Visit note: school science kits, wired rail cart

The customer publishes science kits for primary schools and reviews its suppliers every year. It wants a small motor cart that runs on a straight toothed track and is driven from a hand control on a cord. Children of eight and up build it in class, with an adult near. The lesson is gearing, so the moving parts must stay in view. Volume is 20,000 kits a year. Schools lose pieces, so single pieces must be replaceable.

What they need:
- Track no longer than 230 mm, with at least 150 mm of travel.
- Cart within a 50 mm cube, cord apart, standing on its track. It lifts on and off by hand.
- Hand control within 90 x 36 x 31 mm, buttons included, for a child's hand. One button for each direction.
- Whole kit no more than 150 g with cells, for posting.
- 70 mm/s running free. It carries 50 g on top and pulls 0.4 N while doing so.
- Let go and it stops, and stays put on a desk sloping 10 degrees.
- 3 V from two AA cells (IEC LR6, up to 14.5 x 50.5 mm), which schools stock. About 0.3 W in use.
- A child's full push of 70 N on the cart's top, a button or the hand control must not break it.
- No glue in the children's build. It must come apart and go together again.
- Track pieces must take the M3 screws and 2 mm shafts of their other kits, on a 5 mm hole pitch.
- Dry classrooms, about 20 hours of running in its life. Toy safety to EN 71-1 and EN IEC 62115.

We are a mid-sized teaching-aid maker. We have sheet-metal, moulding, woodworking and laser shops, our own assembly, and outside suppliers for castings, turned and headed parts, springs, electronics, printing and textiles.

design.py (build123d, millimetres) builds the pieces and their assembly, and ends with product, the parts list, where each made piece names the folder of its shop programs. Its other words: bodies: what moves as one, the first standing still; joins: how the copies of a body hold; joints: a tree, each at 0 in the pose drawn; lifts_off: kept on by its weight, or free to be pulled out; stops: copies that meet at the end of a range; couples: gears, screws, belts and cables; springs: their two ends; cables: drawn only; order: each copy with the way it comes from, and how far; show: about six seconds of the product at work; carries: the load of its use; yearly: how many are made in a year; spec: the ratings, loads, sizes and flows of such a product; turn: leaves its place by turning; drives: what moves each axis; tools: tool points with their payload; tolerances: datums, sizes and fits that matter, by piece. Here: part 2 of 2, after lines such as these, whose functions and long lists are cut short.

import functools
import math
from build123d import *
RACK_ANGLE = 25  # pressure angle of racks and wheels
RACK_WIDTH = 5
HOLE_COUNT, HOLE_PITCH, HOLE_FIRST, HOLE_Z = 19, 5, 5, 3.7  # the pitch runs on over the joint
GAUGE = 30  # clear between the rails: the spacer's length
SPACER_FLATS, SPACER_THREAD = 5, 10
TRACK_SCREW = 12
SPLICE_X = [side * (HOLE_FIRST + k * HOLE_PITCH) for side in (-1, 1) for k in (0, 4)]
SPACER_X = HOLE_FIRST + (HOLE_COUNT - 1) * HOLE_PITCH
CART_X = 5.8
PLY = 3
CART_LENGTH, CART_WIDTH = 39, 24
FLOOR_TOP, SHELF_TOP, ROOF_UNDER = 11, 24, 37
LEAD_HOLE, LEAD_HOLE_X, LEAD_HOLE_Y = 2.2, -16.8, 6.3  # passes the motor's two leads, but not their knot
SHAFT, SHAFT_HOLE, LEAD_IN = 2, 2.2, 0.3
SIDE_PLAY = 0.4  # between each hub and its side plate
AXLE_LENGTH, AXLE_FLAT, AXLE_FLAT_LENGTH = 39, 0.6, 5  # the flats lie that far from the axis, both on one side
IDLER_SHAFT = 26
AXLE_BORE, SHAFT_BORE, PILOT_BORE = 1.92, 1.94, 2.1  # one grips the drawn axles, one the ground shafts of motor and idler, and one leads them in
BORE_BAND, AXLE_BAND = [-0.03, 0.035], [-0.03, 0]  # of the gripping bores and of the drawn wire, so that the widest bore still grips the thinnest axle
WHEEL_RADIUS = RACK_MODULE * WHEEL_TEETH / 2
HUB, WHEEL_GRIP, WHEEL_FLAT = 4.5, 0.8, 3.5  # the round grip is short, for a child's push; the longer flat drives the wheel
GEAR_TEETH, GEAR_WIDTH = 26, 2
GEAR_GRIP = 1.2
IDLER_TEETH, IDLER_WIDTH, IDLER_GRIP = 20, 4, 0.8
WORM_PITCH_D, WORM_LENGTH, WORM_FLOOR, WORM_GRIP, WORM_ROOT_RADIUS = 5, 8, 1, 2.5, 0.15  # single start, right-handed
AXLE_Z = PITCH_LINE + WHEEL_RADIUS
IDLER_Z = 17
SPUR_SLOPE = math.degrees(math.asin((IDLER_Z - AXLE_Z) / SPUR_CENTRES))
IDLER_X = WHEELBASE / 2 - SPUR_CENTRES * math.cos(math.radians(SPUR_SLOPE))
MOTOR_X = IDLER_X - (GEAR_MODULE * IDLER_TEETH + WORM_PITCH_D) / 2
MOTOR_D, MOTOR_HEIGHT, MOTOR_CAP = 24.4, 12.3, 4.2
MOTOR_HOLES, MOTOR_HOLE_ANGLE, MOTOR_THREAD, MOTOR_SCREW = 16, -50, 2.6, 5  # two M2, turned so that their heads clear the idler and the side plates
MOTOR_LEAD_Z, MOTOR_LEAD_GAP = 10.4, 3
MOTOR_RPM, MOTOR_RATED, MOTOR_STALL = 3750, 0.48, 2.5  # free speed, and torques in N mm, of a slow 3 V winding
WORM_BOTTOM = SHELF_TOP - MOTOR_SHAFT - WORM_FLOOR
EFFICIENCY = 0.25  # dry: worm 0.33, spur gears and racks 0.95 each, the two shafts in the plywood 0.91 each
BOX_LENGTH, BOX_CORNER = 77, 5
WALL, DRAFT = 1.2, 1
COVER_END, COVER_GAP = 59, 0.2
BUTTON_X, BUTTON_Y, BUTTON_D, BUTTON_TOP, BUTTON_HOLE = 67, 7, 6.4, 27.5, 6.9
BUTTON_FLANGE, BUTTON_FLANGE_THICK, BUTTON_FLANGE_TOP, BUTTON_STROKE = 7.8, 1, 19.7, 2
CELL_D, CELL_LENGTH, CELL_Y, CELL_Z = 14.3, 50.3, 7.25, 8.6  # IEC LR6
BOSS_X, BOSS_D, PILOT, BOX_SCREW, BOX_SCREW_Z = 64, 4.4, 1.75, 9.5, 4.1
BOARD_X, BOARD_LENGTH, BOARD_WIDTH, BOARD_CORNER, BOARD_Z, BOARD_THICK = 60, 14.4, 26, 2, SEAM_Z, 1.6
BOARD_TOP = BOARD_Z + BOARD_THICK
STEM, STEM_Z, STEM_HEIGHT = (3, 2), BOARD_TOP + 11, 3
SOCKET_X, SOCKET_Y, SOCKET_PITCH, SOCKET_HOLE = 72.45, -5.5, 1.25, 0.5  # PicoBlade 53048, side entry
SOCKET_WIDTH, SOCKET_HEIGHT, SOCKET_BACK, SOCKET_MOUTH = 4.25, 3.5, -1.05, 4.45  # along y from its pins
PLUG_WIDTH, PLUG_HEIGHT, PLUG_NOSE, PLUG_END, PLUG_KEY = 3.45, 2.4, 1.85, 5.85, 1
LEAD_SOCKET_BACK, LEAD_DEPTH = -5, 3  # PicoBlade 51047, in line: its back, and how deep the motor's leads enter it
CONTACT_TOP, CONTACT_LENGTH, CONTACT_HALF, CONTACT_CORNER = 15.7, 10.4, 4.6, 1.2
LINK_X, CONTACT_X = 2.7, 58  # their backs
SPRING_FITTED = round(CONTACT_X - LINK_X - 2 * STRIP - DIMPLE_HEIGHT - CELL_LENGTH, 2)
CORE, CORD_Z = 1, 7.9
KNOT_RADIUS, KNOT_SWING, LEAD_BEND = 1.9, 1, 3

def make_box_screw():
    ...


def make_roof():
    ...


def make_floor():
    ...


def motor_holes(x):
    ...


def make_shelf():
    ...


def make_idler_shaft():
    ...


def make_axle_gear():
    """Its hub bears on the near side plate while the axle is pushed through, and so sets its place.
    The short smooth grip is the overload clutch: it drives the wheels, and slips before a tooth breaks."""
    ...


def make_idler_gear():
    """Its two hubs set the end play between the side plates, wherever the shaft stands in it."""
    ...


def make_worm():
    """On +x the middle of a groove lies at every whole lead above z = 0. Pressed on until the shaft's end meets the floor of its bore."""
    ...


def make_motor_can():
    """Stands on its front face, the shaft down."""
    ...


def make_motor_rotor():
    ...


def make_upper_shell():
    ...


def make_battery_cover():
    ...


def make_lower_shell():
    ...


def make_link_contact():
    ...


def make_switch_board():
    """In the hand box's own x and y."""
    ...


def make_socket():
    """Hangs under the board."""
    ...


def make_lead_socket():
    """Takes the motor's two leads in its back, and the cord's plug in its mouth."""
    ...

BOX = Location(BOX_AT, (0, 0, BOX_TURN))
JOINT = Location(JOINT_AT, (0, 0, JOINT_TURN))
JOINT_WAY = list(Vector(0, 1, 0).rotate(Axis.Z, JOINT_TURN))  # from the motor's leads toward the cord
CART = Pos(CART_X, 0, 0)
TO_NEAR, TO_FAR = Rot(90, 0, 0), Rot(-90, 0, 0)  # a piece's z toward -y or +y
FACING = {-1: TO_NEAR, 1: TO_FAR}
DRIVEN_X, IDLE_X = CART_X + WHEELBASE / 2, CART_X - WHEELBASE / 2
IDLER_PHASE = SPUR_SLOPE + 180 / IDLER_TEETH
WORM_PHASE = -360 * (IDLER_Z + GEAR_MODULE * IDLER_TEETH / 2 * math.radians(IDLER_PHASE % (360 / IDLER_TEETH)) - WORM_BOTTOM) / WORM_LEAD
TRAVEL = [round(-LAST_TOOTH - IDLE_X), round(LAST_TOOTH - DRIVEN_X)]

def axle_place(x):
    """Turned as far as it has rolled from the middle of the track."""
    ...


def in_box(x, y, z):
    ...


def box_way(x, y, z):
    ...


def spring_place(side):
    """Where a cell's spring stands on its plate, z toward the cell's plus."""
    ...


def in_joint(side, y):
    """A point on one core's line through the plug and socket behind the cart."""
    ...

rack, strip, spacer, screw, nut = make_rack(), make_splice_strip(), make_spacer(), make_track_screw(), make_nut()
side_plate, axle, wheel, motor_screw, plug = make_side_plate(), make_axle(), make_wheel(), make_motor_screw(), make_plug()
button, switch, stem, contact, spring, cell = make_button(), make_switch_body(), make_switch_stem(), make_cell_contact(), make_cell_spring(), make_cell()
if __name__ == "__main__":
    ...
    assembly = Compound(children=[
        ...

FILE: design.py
        *[Pos(x, s * (GAUGE / 2 + RACK_WIDTH), HOLE_Z) * FACING[s] * screw for s in (-1, 1) for x in (*SPLICE_X, -SPACER_X, SPACER_X)],  # Track screw
        *[Pos(x, s * (GAUGE / 2 - PLY), HOLE_Z) * FACING[-s] * nut for s in (-1, 1) for x in SPLICE_X],  # Nut
        *[CART * Pos(0, y, 0) * TO_NEAR * side_plate for y in (PLY - CART_WIDTH / 2, CART_WIDTH / 2)],  # Side plate
        CART * Pos(0, 0, ROOF_UNDER) * make_roof(),  # Roof-1
        CART * Pos(0, 0, FLOOR_TOP - PLY) * make_floor(),  # Floor-1
        CART * Pos(0, 0, SHELF_TOP - PLY) * make_shelf(),  # Shelf-1
        CART * Pos(MOTOR_X, 0, SHELF_TOP) * make_motor_can(),  # Motor can-1
        CART * Pos(MOTOR_X, 0, SHELF_TOP) * make_motor_rotor(),  # Motor rotor-1
        *[CART * Pos(x, y, SHELF_TOP - PLY) * Rot(180, 0, 0) * motor_screw for x, y in motor_holes(MOTOR_X)],  # Motor screw
        CART * Pos(MOTOR_X, 0, WORM_BOTTOM) * Rot(0, 0, WORM_PHASE) * make_worm(),  # Worm-1
        CART * Pos(IDLER_X, CART_WIDTH / 2 + SIDE_PLAY, IDLER_Z) * TO_NEAR * make_idler_shaft(),  # Idler shaft-1
        CART * Pos(IDLER_X, 0, IDLER_Z) * Rot(0, IDLER_PHASE, 0) * TO_NEAR * make_idler_gear(),  # Idler gear-1
        *[axle_place(x) * TO_FAR * axle for x in (DRIVEN_X, IDLE_X)],  # Axle
        Pos(DRIVEN_X, 0, AXLE_Z) * Rot(0, SPUR_SLOPE, 0) * TO_NEAR * make_axle_gear(),  # Axle gear-1
        *[axle_place(x) * Pos(0, s * GAUGE / 2, 0) * FACING[s] * wheel for x in (DRIVEN_X, IDLE_X) for s in (-1, 1)],  # Wheel
        JOINT * make_lead_socket(),  # Lead socket-1
        BOX * make_upper_shell(),  # Upper shell-1
        BOX * make_lower_shell(),  # Lower shell-1
        BOX * make_battery_cover(),  # Battery cover-1
        BOX * Pos(BUTTON_X, -BUTTON_Y, STEM_Z) * button,  # Green button-1
        BOX * Pos(BUTTON_X, BUTTON_Y, STEM_Z) * button,  # Red button-1
        BOX * Pos(0, 0, BOARD_Z) * make_switch_board(),  # Switch board-1
        *[BOX * Pos(BUTTON_X, s * BUTTON_Y, BOARD_TOP) * switch for s in (-1, 1)],  # Switch body
        *[BOX * Pos(BUTTON_X, s * BUTTON_Y, BOARD_TOP) * stem for s in (-1, 1)],  # Switch stem
        BOX * Pos(SOCKET_X, SOCKET_Y, BOARD_Z) * make_socket(),  # Socket-1
        *[place * plug for place in (BOX * Pos(SOCKET_X, SOCKET_Y, BOARD_Z), JOINT)],  # Plug
        BOX * Pos(LINK_X, 0, CONTACT_TOP) * Rot(0, 90, 0) * make_link_contact(),  # Link contact-1
        *[BOX * Pos(CONTACT_X, s * CELL_Y, CONTACT_TOP) * Rot(0, 0, 180) * Rot(0, 90, 0) * contact for s in (-1, 1)],  # Cell contact
        *[spring_place(s) * spring for s in (-1, 1)],  # Cell spring
        *[spring_place(s) * Pos(0, 0, SPRING_FITTED) * cell for s in (-1, 1)],  # Cell
        BOX * Pos(BOSS_X, 0, BOX_SCREW_Z) * Rot(180, 0, 0) * make_box_screw(),  # Box screw-1
    ])


def copies(piece, *numbers):
    return [f"{piece}-{n}" for n in numbers]


def route(points, first=None, last=None):
    """Each (body, point) with the direction that a slack wire takes there."""
    spots = [Vector(*p) for _, p in points]
    ways = [((b - a).normalized() + (c - b).normalized()).normalized() for a, b, c in zip(spots, spots[1:], spots[2:])]
    ways = [Vector(*first) if first else spots[1] - spots[0], *ways, Vector(*last) if last else spots[-1] - spots[-2]]
    return [[body, list(p), list(w.normalized())] for (body, _), p, w in zip(points, spots, ways)]


def knot():
    """An overhand knot about the origin: along the wire, across it, and out from it."""
    lobes = [(t, KNOT_RADIUS + KNOT_SWING * math.cos(3 * t)) for t in map(math.radians, range(30, 331, 30))]
    return [(-KNOT_SWING * math.sin(3 * t), r * math.sin(2 * t), -0.9 * r * math.cos(2 * t)) for t, r in lobes]


def motor_lead(colour, side, points):
    """Knotted with its fellow over the shelf, which takes every pull on the cord; then down through the hole and up behind the cart."""
    x, y = CART_X + LEAD_HOLE_X, LEAD_HOLE_Y + side * CORE / 2
    outlet = Vector(CART_X + MOTOR_X - MOTOR_D / 2 - 1, side * MOTOR_LEAD_GAP / 2, SHELF_TOP + MOTOR_LEAD_Z)
    slack = [outlet, outlet + Vector(-3, 1.5, -0.3), (x - 4.5, y - 0.5, SHELF_TOP + 8.5), (x - 2.5, y + 1, SHELF_TOP + 5.5)]
    tied = [(x - 2.2 - out, y + 1 + across, SHELF_TOP + 2.2 - along) for along, across, out in knot()]
    under = [(x - LEAD_BEND * (1 - math.cos(t)), y, SHELF_TOP - PLY - LEAD_BEND * math.sin(t)) for t in map(math.radians, range(0, 181, 45))]
    way = [*slack, *tied, (x, y, SHELF_TOP), *under, *points, in_joint(side, LEAD_SOCKET_BACK - 0.5), in_joint(side, LEAD_SOCKET_BACK + LEAD_DEPTH - 0.5)]
    through = route([("cart", tuple(p)) for p in way], first=(-1, 0, 0))
    through[-2][2] = through[-1][2]
    for k in (0, 1):  # straight through the hole
        through[len(slack) + len(tied) + k][2] = DOWN
    return {"d": CORE, "finish": f"{colour} plastic", "through": through}


# The cord's middle line: from the plug behind the cart along the outside of the near rail, behind the hand box, twice round the hank, twice about its waist, and back to the notch
CORD_FREE = [(-58, -26.4, 20), (-46, -26, 19.5), (-34, -22.5, 21), (-25, -21.5, 21)]
CORD_DOWN = [(12.5, -36, 4.6), (12.5, -42, 1.4), (4, -48.5, 0.7), (-12, -53, 0.7), (-28, -60, 0.7), (-41, -65, 0.7)]
HANK = Location((-37.5, -46, 0), (0, 0, 38))
HANK_LOOPS = [(-21, -9, 0.7), (-20, -3.5, 0.7), (-14, -1, 0.7), (-7, -1.2, 2.4), (0, -1.2, 3.2), (8, -2, 2), (16, -3.5, 0.8), (23, -2.5, 1.6), (25, 1.5, 3), (21, 5, 5), (13, 4.5, 5.6), (0, 1.2, 4.8),
              (-6.5, 1.5, 4.6), (-10, -1.5, 4), (-6.5, -4.5, 4.4), (0, -1.2, 4.8), (8, -1.5, 4), (17, -2.4, 2.8), (21, 1, 3), (17, 4.4, 3.2), (8, 2.5, 3.2), (0, 1.2, 3.2), (-7, 1.5, 2.8),
              (-12, -0.5, 2.2), (-13, -5, 1.6), (-9, -7.5, 0.7), (-4.5, -4.5, 0.6)]
WRAP_RADIUS, WRAP_PITCH, WRAP_TURNS = 3.4, 2.4, 2
HANK_TAIL = [(5, 5, 0.6), (13, 6.5, 0.6), (24, 0.5, 0.7)]
CORD_BACK = [(-5.8, -27.5, 3), (8.4, -31, 5.6), (21.5, -45, 7), (26, -57, 7.8), (25, -66.5, 7.8)]
# In the hand box's own axes: an overhand knot behind the notch takes the pull, and the cord goes on slack, round the board's edge to the plug
KNOT_X, KNOT_Z = 73.7, 10.6
CORD_LOOP_Y, CORD_LOOP_RADIUS = 9, 3.2


def cord_core(side):
    on_hank = lambda points: [list((HANK * Pos(*p)).position) for p in points]
    turns = [k / 6 for k in range(6 * WRAP_TURNS + 1)]
    wraps = on_hank([((t - WRAP_TURNS / 2) * WRAP_PITCH, WRAP_RADIUS * math.sin(2 * math.pi * t), 0.6 + WRAP_RADIUS * (1 - math.cos(2 * math.pi * t))) for t in turns])
    laid = [*CORD_DOWN, *on_hank(HANK_LOOPS), *wraps, *on_hank(HANK_TAIL), *CORD_BACK, in_box(BOX_LENGTH + 2, 0, CORD_Z)]
    middle = route([("cart", p) for p in CORD_FREE] + [("track", p) for p in laid], last=box_way(-1, 0, 0))
    across = lambda p, w: -Plane(HANK).x_dir if p in wraps else Vector(0, 0, 1).cross(Vector(*w)).normalized()
    beside = [[body, list(Vector(*p) + across(p, w) * side * CORE / 2), w] for body, p, w in middle]
    plugged = ["cart", in_joint(-side, PLUG_END), JOINT_WAY]
    tied = [(KNOT_X - along, beside_it, KNOT_Z + out) for along, beside_it, out in knot()]
    x, z = SOCKET_X - side * SOCKET_PITCH / 2, BOARD_Z - SOCKET_HEIGHT / 2
    loop = [(x, CORD_LOOP_Y + CORD_LOOP_RADIUS * math.sin(t), z + CORD_LOOP_RADIUS * (1 + math.cos(t))) for t in map(math.radians, range(0, 181, 45))]
    inside = [*[(u, v - side * CORE / 2, w) for u, v, w in [(BOX_LENGTH - WALL, 0, CORD_Z), *tied]], (x, CORD_LOOP_Y / 2, KNOT_Z - 1.2), *loop, (x, SOCKET_Y + PLUG_END, z)]
    return {"d": CORE, "finish": "#cbbfb8 plastic", "through": [plugged, *beside, *route([("track", in_box(*p)) for p in inside], first=box_way(-1, 0, 0), last=box_way(0, -1, 0))]}


MOTOR = "brushed DC motor 300, 24.4 x 12.3, 3 V 0.3 W 3750 rpm, with leads"
PUSH_SWITCH = "momentary changeover push switch 8 x 8, 30 V 1 A, spring return"
CREAM, WHITE, BLACK = "#e2e3c0 plastic", "white plastic", "black plastic"
FORCE_PER_TORQUE = GEAR_TEETH * EFFICIENCY / WHEEL_RADIUS
ROLLING = 0.2  # N that the wheels' teeth and the axles take, with the payload aboard
DRIVEN_LOAD, TOOTH_FRICTION = 0.4, 4  # N on the driven axle (0.15 of the cart's own and half the payload), and the least friction angle of its teeth
UP, DOWN, NEAR, FAR = [0, 0, 1], [0, 0, -1], [0, -1, 0], [0, 1, 0]

product = {
    "name": "Wired rack-rail motor cart",
    "yearly": 20000,
    "pieces": {
        "Rack": {"folder": "rack", "material": "PA6", "finish": CREAM},
        "Splice strip": {"folder": "splice_strip", "material": "plywood", "finish": "plywood"},
        "Spacer": {"bought": "nylon hexagon standoff M3 x 30, female both ends", "material": "PA6", "finish": WHITE, "grams": 0.6,
                   "threads": [{"male": False, "d": 3, "pitch": 0.5, "from": [0, 0, a], "to": [0, 0, b]} for a, b in ((0, SPACER_THREAD), (GAUGE, GAUGE - SPACER_THREAD))]},
        "Track screw": {"bought": f"ISO7045 M3x{TRACK_SCREW}", "finish": "blackened steel"},
        "Nut": {"bought": "ISO4032 M3", "finish": "blackened steel"},
        "Side plate": {"folder": "side_plate", "material": "plywood", "finish": "plywood"},
        "Roof": {"folder": "roof", "material": "plywood", "finish": "plywood"},
        "Floor": {"folder": "floor", "material": "plywood", "finish": "plywood"},
        "Shelf": {"folder": "shelf", "material": "plywood", "finish": "plywood"},
        "Motor can": {"bought": MOTOR, "material": "steel", "finish": "zinc steel", "grams": 15,
                      "threads": [{"male": False, "d": 2, "pitch": 0.4, "from": [x, y, 0], "to": [x, y, MOTOR_THREAD]} for x, y in motor_holes(0)]},
        "Motor rotor": {"bought": MOTOR, "material": "steel", "finish": "steel", "grams": 7},
        "Motor screw": {"bought": f"ISO7045 M2x{MOTOR_SCREW}"},  # with a locking patch on the thread, against the motor's shaking
        "Worm": {"folder": "worm", "material": "acetal (POM)", "finish": WHITE},
        "Idler shaft": {"bought": f"ISO2338 {SHAFT}x{IDLER_SHAFT}", "finish": "nickel"},
        "Idler gear": {"folder": "idler_gear", "material": "PA6", "finish": WHITE},
        "Axle": {"folder": "axle", "material": "bolt steel 23MnB4", "finish": "nickel"},
        "Axle gear": {"folder": "axle_gear", "material": "acetal (POM)", "finish": WHITE},
        "Wheel": {"folder": "wheel", "material": "PA6", "finish": CREAM},
        "Lead socket": {"bought": "Molex PicoBlade 51047-0200 in-line socket, 2 pins, 1 A", "material": "PA6", "finish": WHITE, "grams": 0.1},
        "Upper shell": {"folder": "upper_shell", "material": "ABS", "finish": BLACK},
        "Lower shell": {"folder": "lower_shell", "material": "ABS", "finish": BLACK},
        "Battery cover": {"folder": "battery_cover", "material": "ABS", "finish": BLACK},
        "Green button": {"folder": "button", "material": "ABS", "finish": "#6fe04a plastic"},
        "Red button": {"folder": "button", "material": "ABS", "finish": "#d4211a plastic"},
        "Switch board": {"folder": "switch_board", "material": "FR4", "finish": "green"},
        "Switch body": {"bought": PUSH_SWITCH, "material": "PA6", "finish": "grey plastic", "grams": 0.7},
        "Switch stem": {"bought": PUSH_SWITCH, "material": "acetal (POM)", "finish": WHITE, "grams": 0.2},
        "Socket": {"bought": "Molex PicoBlade 53048-0210 socket, 2 pins, 1 A", "material": "PA6", "finish": WHITE, "grams": 0.1},
        "Plug": {"bought": "Molex PicoBlade 51021-0200 plug, 2 pins, 1 A", "material": "PA6", "finish": WHITE, "grams": 0.1},
        "Link contact": {"folder": "link_contact", "material": "steel DC01", "finish": "nickel"},
        "Cell contact": {"folder": "cell_contact", "material": "steel DC01", "finish": "nickel"},
        "Cell spring": {"folder": "cell_spring", "material": "spring steel", "finish": "nickel"},
        "Cell": {"bought": "CELL AA", "grams": 23},
        "Box screw": {"bought": f"TAPPING 2.2x{BOX_SCREW}"},
    },
    "bodies": {
        "track": copies("Rack", 1, 2, 3, 4),  # with the hand box, which lies loose beside it or is held in the hand
        # The cord's plug and the lead socket hang on the leads and trail behind the cart
        "cart": ["Floor-1", "Roof-1", "Shelf-1", "Motor can-1", *copies("Side plate", 1, 2), *copies("Motor screw", 1, 2), "Lead socket-1", "Plug-2"],
        "driven axle": ["Axle-1", "Axle gear-1", *copies("Wheel", 1, 2)],
        "idle axle": ["Axle-2", *copies("Wheel", 3, 4)],
        "idler": ["Idler shaft-1", "Idler gear-1"],
        "rotor": ["Motor rotor-1", "Worm-1"],
        "green button": ["Green button-1", "Switch stem-1"],
        "red button": ["Red button-1", "Switch stem-2"],
    },
    "joins": [
        *[[plate, side, "press"] for plate in ("Floor-1", "Roof-1") for side in copies("Side plate", 1, 2)],  # sprung tabs, pushed into their slots by hand
        *[["Shelf-1", side, "clamp"] for side in copies("Side plate", 1, 2)],  # between the sprung prongs of an open notch
        ["Worm-1", "Motor rotor-1", "press"],
        ["Idler gear-1", "Idler shaft-1", "press"],
        *[[part, "Axle-1", "press"] for part in ("Axle gear-1", "Wheel-1", "Wheel-2")],
        *[[part, "Axle-2", "press"] for part in ("Wheel-3", "Wheel-4")],
        ["Green button-1", "Switch stem-1", "press"],
        ["Red button-1", "Switch stem-2", "press"],
        *[[part, "Switch board-1", "solder"] for part in ("Switch body-1", "Switch body-2", "Socket-1", "Cell contact-1", "Cell contact-2")],
        ["Plug-1", "Socket-1", "press"],  # plugged in by hand, and kept by its friction lock
        ["Plug-2", "Lead socket-1", "press"],  # likewise
        ["Cell spring-1", "Link contact-1", "solder"],
        ["Cell spring-2", "Cell contact-2", "solder"],
        *[[plate, "Upper shell-1", "press"] for plate in ("Link contact-1", "Cell contact-1", "Cell contact-2")],  # two barbs of each bite 0.2 into the cheeks
        ["Battery cover-1", "Upper shell-1", "snap"],
    ],
    "joints": [
        # The cart only rests on the racks. Its travel ends at their last teeth: there is no buffer, and it can be driven off.
        {"name": "travel", "type": "slide", "on": "track", "moves": "cart", "at": [CART_X, 0, AXLE_Z], "axis": [1, 0, 0], "range": TRAVEL, "lifts_off": True},
        {"name": "driven axle", "type": "hinge", "on": "cart", "moves": "driven axle", "at": [DRIVEN_X, 0, AXLE_Z], "axis": FAR},
        {"name": "idle axle", "type": "hinge", "on": "cart", "moves": "idle axle", "at": [IDLE_X, 0, AXLE_Z], "axis": FAR},
        {"name": "idler", "type": "hinge", "on": "cart", "moves": "idler", "at": [CART_X + IDLER_X, 0, IDLER_Z], "axis": FAR},
        {"name": "rotor", "type": "hinge", "on": "cart", "moves": "rotor", "at": [CART_X + MOTOR_X, 0, SHELF_TOP], "axis": UP},
        *[{"name": name, "type": "slide", "on": "track", "moves": name, "at": in_box(BUTTON_X, s * BUTTON_Y, STEM_Z), "axis": DOWN, "range": [0, BUTTON_STROKE]} for name, s in (("green button", -1), ("red button", 1))],
    ],
    "stops": [{"joint": name, "at": at, "between": [f"Switch stem-{n}", f"Switch body-{n}"]} for n, name in ((1, "green button"), (2, "red button")) for at in (0, BUTTON_STROKE)],
    "couples": [
        {"follows": "driven axle", "drive": "travel", "ratio": math.degrees(1 / WHEEL_RADIUS), "between": ["Wheel-1", "Rack-1"]},
        {"follows": "idle axle", "drive": "travel", "ratio": math.degrees(1 / WHEEL_RADIUS), "between": ["Wheel-3", "Rack-2"]},
        {"follows": "idler", "drive": "driven axle", "ratio": -GEAR_TEETH / IDLER_TEETH, "between": ["Idler gear-1", "Axle gear-1"]},
        {"follows": "rotor", "drive": "idler", "ratio": -IDLER_TEETH, "between": ["Worm-1", "Idler gear-1"]},
    ],
    "springs": [{"copy": f"Cell spring-{n}", "from": ["track", list(spring_place(s).position)], "to": ["track", list((spring_place(s) * Pos(0, 0, SPRING_FITTED)).position)]} for n, s in ((1, -1), (2, 1))],
    "drives": [{"joint": "travel", "by": ["Motor can-1", "Motor rotor-1"], "rated": round(MOTOR_RATED * FORCE_PER_TORQUE - ROLLING, 1),
                "peak": round(min(MOTOR_STALL * FORCE_PER_TORQUE - ROLLING, DRIVEN_LOAD / math.tan(math.radians(RACK_ANGLE - TOOTH_FRICTION))), 1),
                "speed": round(MOTOR_RPM / 60 / GEAR_TEETH * 2 * math.pi * WHEEL_RADIUS), "brake": False}],
    "tools": [{"on": "Roof-1", "at": [CART_X, 0, ROOF_UNDER + PLY], "payload_kg": 0.05}],
    # One rail: 3 V from two AA cells in series, 0.1 A running and 0.42 A stalled, through the cell contacts to the switch board and its self-resetting 0.5 A fuse.
    # Each switch puts one core of the cord on plus when pressed and on minus at rest; letting go cuts the drive and shorts the motor.
    # Board socket (1 A) - plug - two grey cores of 0.08 mm2 - plug and in-line socket (1 A) - red and black leads, knotted at the shelf - motor. No brake, encoder or sensor.
    "cables": [
        motor_lead("red", 1, [(-20.5, 7, 25.5), (-28.5, 6.5, 26.5), (-38.5, 3.5, 25), (-50.5, -3.5, 24), (-62.5, -11.5, 23.5), (-74.5, -19.5, 22.5), (-87, -26.5, 20.5), (-94.5, -30.5, 20), (-96, -34.5, 21.5)]),
        motor_lead("black", -1, [(-20.5, 5.5, 25), (-29, 4.5, 25), (-37.5, 2, 24), (-50.5, -5, 22), (-62, -12.5, 22), (-74.5, -18.5, 20), (-87, -22.5, 20), (-94, -24, 20.5), (-98, -29, 23.5), (-96.7, -33.6, 24.6)]),
        cord_core(-1),
        cord_core(1),
    ],
    "order": [
        {"group": "motor", "steps": [{"put": ["Motor can-1", "Motor rotor-1"]}, {"put": ["Worm-1"], "from": DOWN, "travel": 10}, {"put": ["Shelf-1"], "from": DOWN, "travel": 15},
                                     {"put": copies("Motor screw", 1, 2), "from": DOWN, "travel": 10}]},
        *[{"group": name, "steps": [{"put": [f"Axle-{n}"]}, {"put": [f"Wheel-{2 * n}"], "from": FAR, "travel": 12}]} for n, name in ((1, "driven axle"), (2, "idle axle"))],
        # The frame is closed first, and each shaft then goes through it alone, while the gear that it takes is backed by the near side plate:
        # the idler's shaft until it is flush with the far plate, an axle until its wheel's hub meets that plate.
        {"group": "cart", "steps": [
            {"put": ["Floor-1"]}, {"put": ["Side plate-2"], "from": UP, "travel": 10}, {"put": ["Side plate-1"], "from": UP, "travel": 10},
            {"put": ["@motor"], "from": UP, "travel": 30}, {"put": ["Roof-1"], "from": UP, "travel": 10},
            {"put": ["Idler gear-1"], "from": [1, 0, 0], "travel": 25}, {"put": ["Idler shaft-1"], "from": FAR, "travel": 30},
            {"put": ["Axle gear-1"], "from": [1, 0, 0], "travel": 15}, {"put": ["@driven axle"], "from": FAR, "travel": 35}, {"put": ["@idle axle"], "from": FAR, "travel": 35},
            {"put": copies("Wheel", 1, 3), "from": NEAR, "travel": 12}]},
        *[{"group": name, "steps": [{"put": [f"Splice strip-{n}"]}, {"put": [f"Rack-{2 * n - 1}"], "from": out, "travel": 10}, {"put": [f"Rack-{2 * n}"], "from": out, "travel": 10},
                                    {"put": copies("Track screw", *range(6 * n - 5, 6 * n - 1)), "from": out, "travel": 15}, {"put": copies("Nut", *range(4 * n - 3, 4 * n + 1)), "from": inward, "travel": 8}]}
          for n, name, out, inward in ((1, "near rail", NEAR, FAR), (2, "far rail", FAR, NEAR))],
        {"group": "link", "steps": [{"put": ["Link contact-1"]}, {"put": ["Cell spring-1"], "from": box_way(1, 0, 0), "travel": 5}]},
        {"group": "minus contact", "steps": [{"put": ["Cell contact-2"]}, {"put": ["Cell spring-2"], "from": box_way(-1, 0, 0), "travel": 5}]},
        {"group": "board", "steps": [  # soldered and tested complete, outside the box
            {"put": ["Switch board-1"]}, *[{"put": [part], "from": DOWN, "travel": 16} for part in ("Socket-1", "Cell contact-1", "@minus contact")],
            {"put": ["Switch body-1", "Switch stem-1"], "from": UP, "travel": 8}, {"put": ["Switch body-2", "Switch stem-2"], "from": UP, "travel": 8},
            {"put": ["Green button-1", "Red button-1"], "from": UP, "travel": 8}]},
        {"group": "hand box", "steps": [  # the knotted cord is laid in its notch first; the board's contacts are pushed home by their lower edges
            {"put": ["Upper shell-1"]}, {"put": ["@link"], "from": DOWN, "travel": 16}, {"put": ["@board"], "from": DOWN, "travel": 28}, {"put": ["Plug-1"], "from": box_way(0, 1, 0), "travel": 5},
            {"put": ["Lower shell-1"], "from": DOWN, "travel": 10}, {"put": ["Box screw-1"], "from": DOWN, "travel": 15}, {"put": ["Cell-1"], "from": DOWN, "travel": 18}, {"put": ["Cell-2"], "from": DOWN, "travel": 18},
            {"put": ["Battery cover-1"], "turn": {"at": in_box(COVER_END, 0, WALL), "axis": box_way(0, -1, 0), "angle": 8}, "path": [box_way(-2.2, 0, -0.31), [0, 0, -12]]}]},
        {"put": ["@near rail"]},
        {"put": copies("Spacer", 1, 2), "from": FAR, "travel": 10},
        {"put": copies("Track screw", 5, 6), "from": NEAR, "travel": 15},
        {"put": ["@far rail"], "from": FAR, "travel": 20},
        {"put": copies("Track screw", 11, 12), "from": FAR, "travel": 15},
        {"put": ["@cart"], "from": UP, "travel": 20},
        {"put": ["@hand box"], "from": UP, "travel": 30},
        {"put": ["Lead socket-1"], "from": UP, "travel": 20},  # comes crimped to the motor's leads
        {"put": ["Plug-2"], "from": JOINT_WAY, "travel": 5},
    ],
    "show": [
        {"move": {"green button": BUTTON_STROKE}, "seconds": 0.25},
        {"move": {"travel": 70}, "seconds": 1.2, "steady": True},
        {"move": {"green button": 0}, "seconds": 0.25},
        {"move": {"red button": BUTTON_STROKE}, "seconds": 0.25},
        {"move": {"travel": -70}, "seconds": 2.4, "steady": True},
        {"move": {"red button": 0}, "seconds": 0.25},
        {"move": {"green button": BUTTON_STROKE}, "seconds": 0.25},
        {"move": {"travel": 0}, "seconds": 1.2, "steady": True},
        {"move": {"green button": 0}, "seconds": 0.25},
    ],
    "tolerances": {
        "Axle": {"features": [{"at": [-SHAFT / 2, 0, 0], "size": AXLE_BAND}]},
        **{piece: {"features": [{"at": [-bore / 2, 0, z], "size": BORE_BAND}]} for piece, bore, z in (
            ("Axle gear", AXLE_BORE, (GEAR_WIDTH - GEAR_GRIP) / 2), ("Wheel", AXLE_BORE, (AXLE_LENGTH - GAUGE - WHEEL_GRIP) / 2),
            ("Idler gear", SHAFT_BORE, 0), ("Worm", SHAFT_BORE, WORM_FLOOR + WORM_GRIP / 2))},
    },
    "carries": [{"on": ["Roof-1"], "newtons": 0.5}],
    "spec": {"grams": 135, "volts": 3, "watts": 0.3,
             "loads": [{"on": copy, "newtons": 70, "way": DOWN} for copy in ("Roof-1", "Green button-1", "Upper shell-1")]},  # a child's full push
}
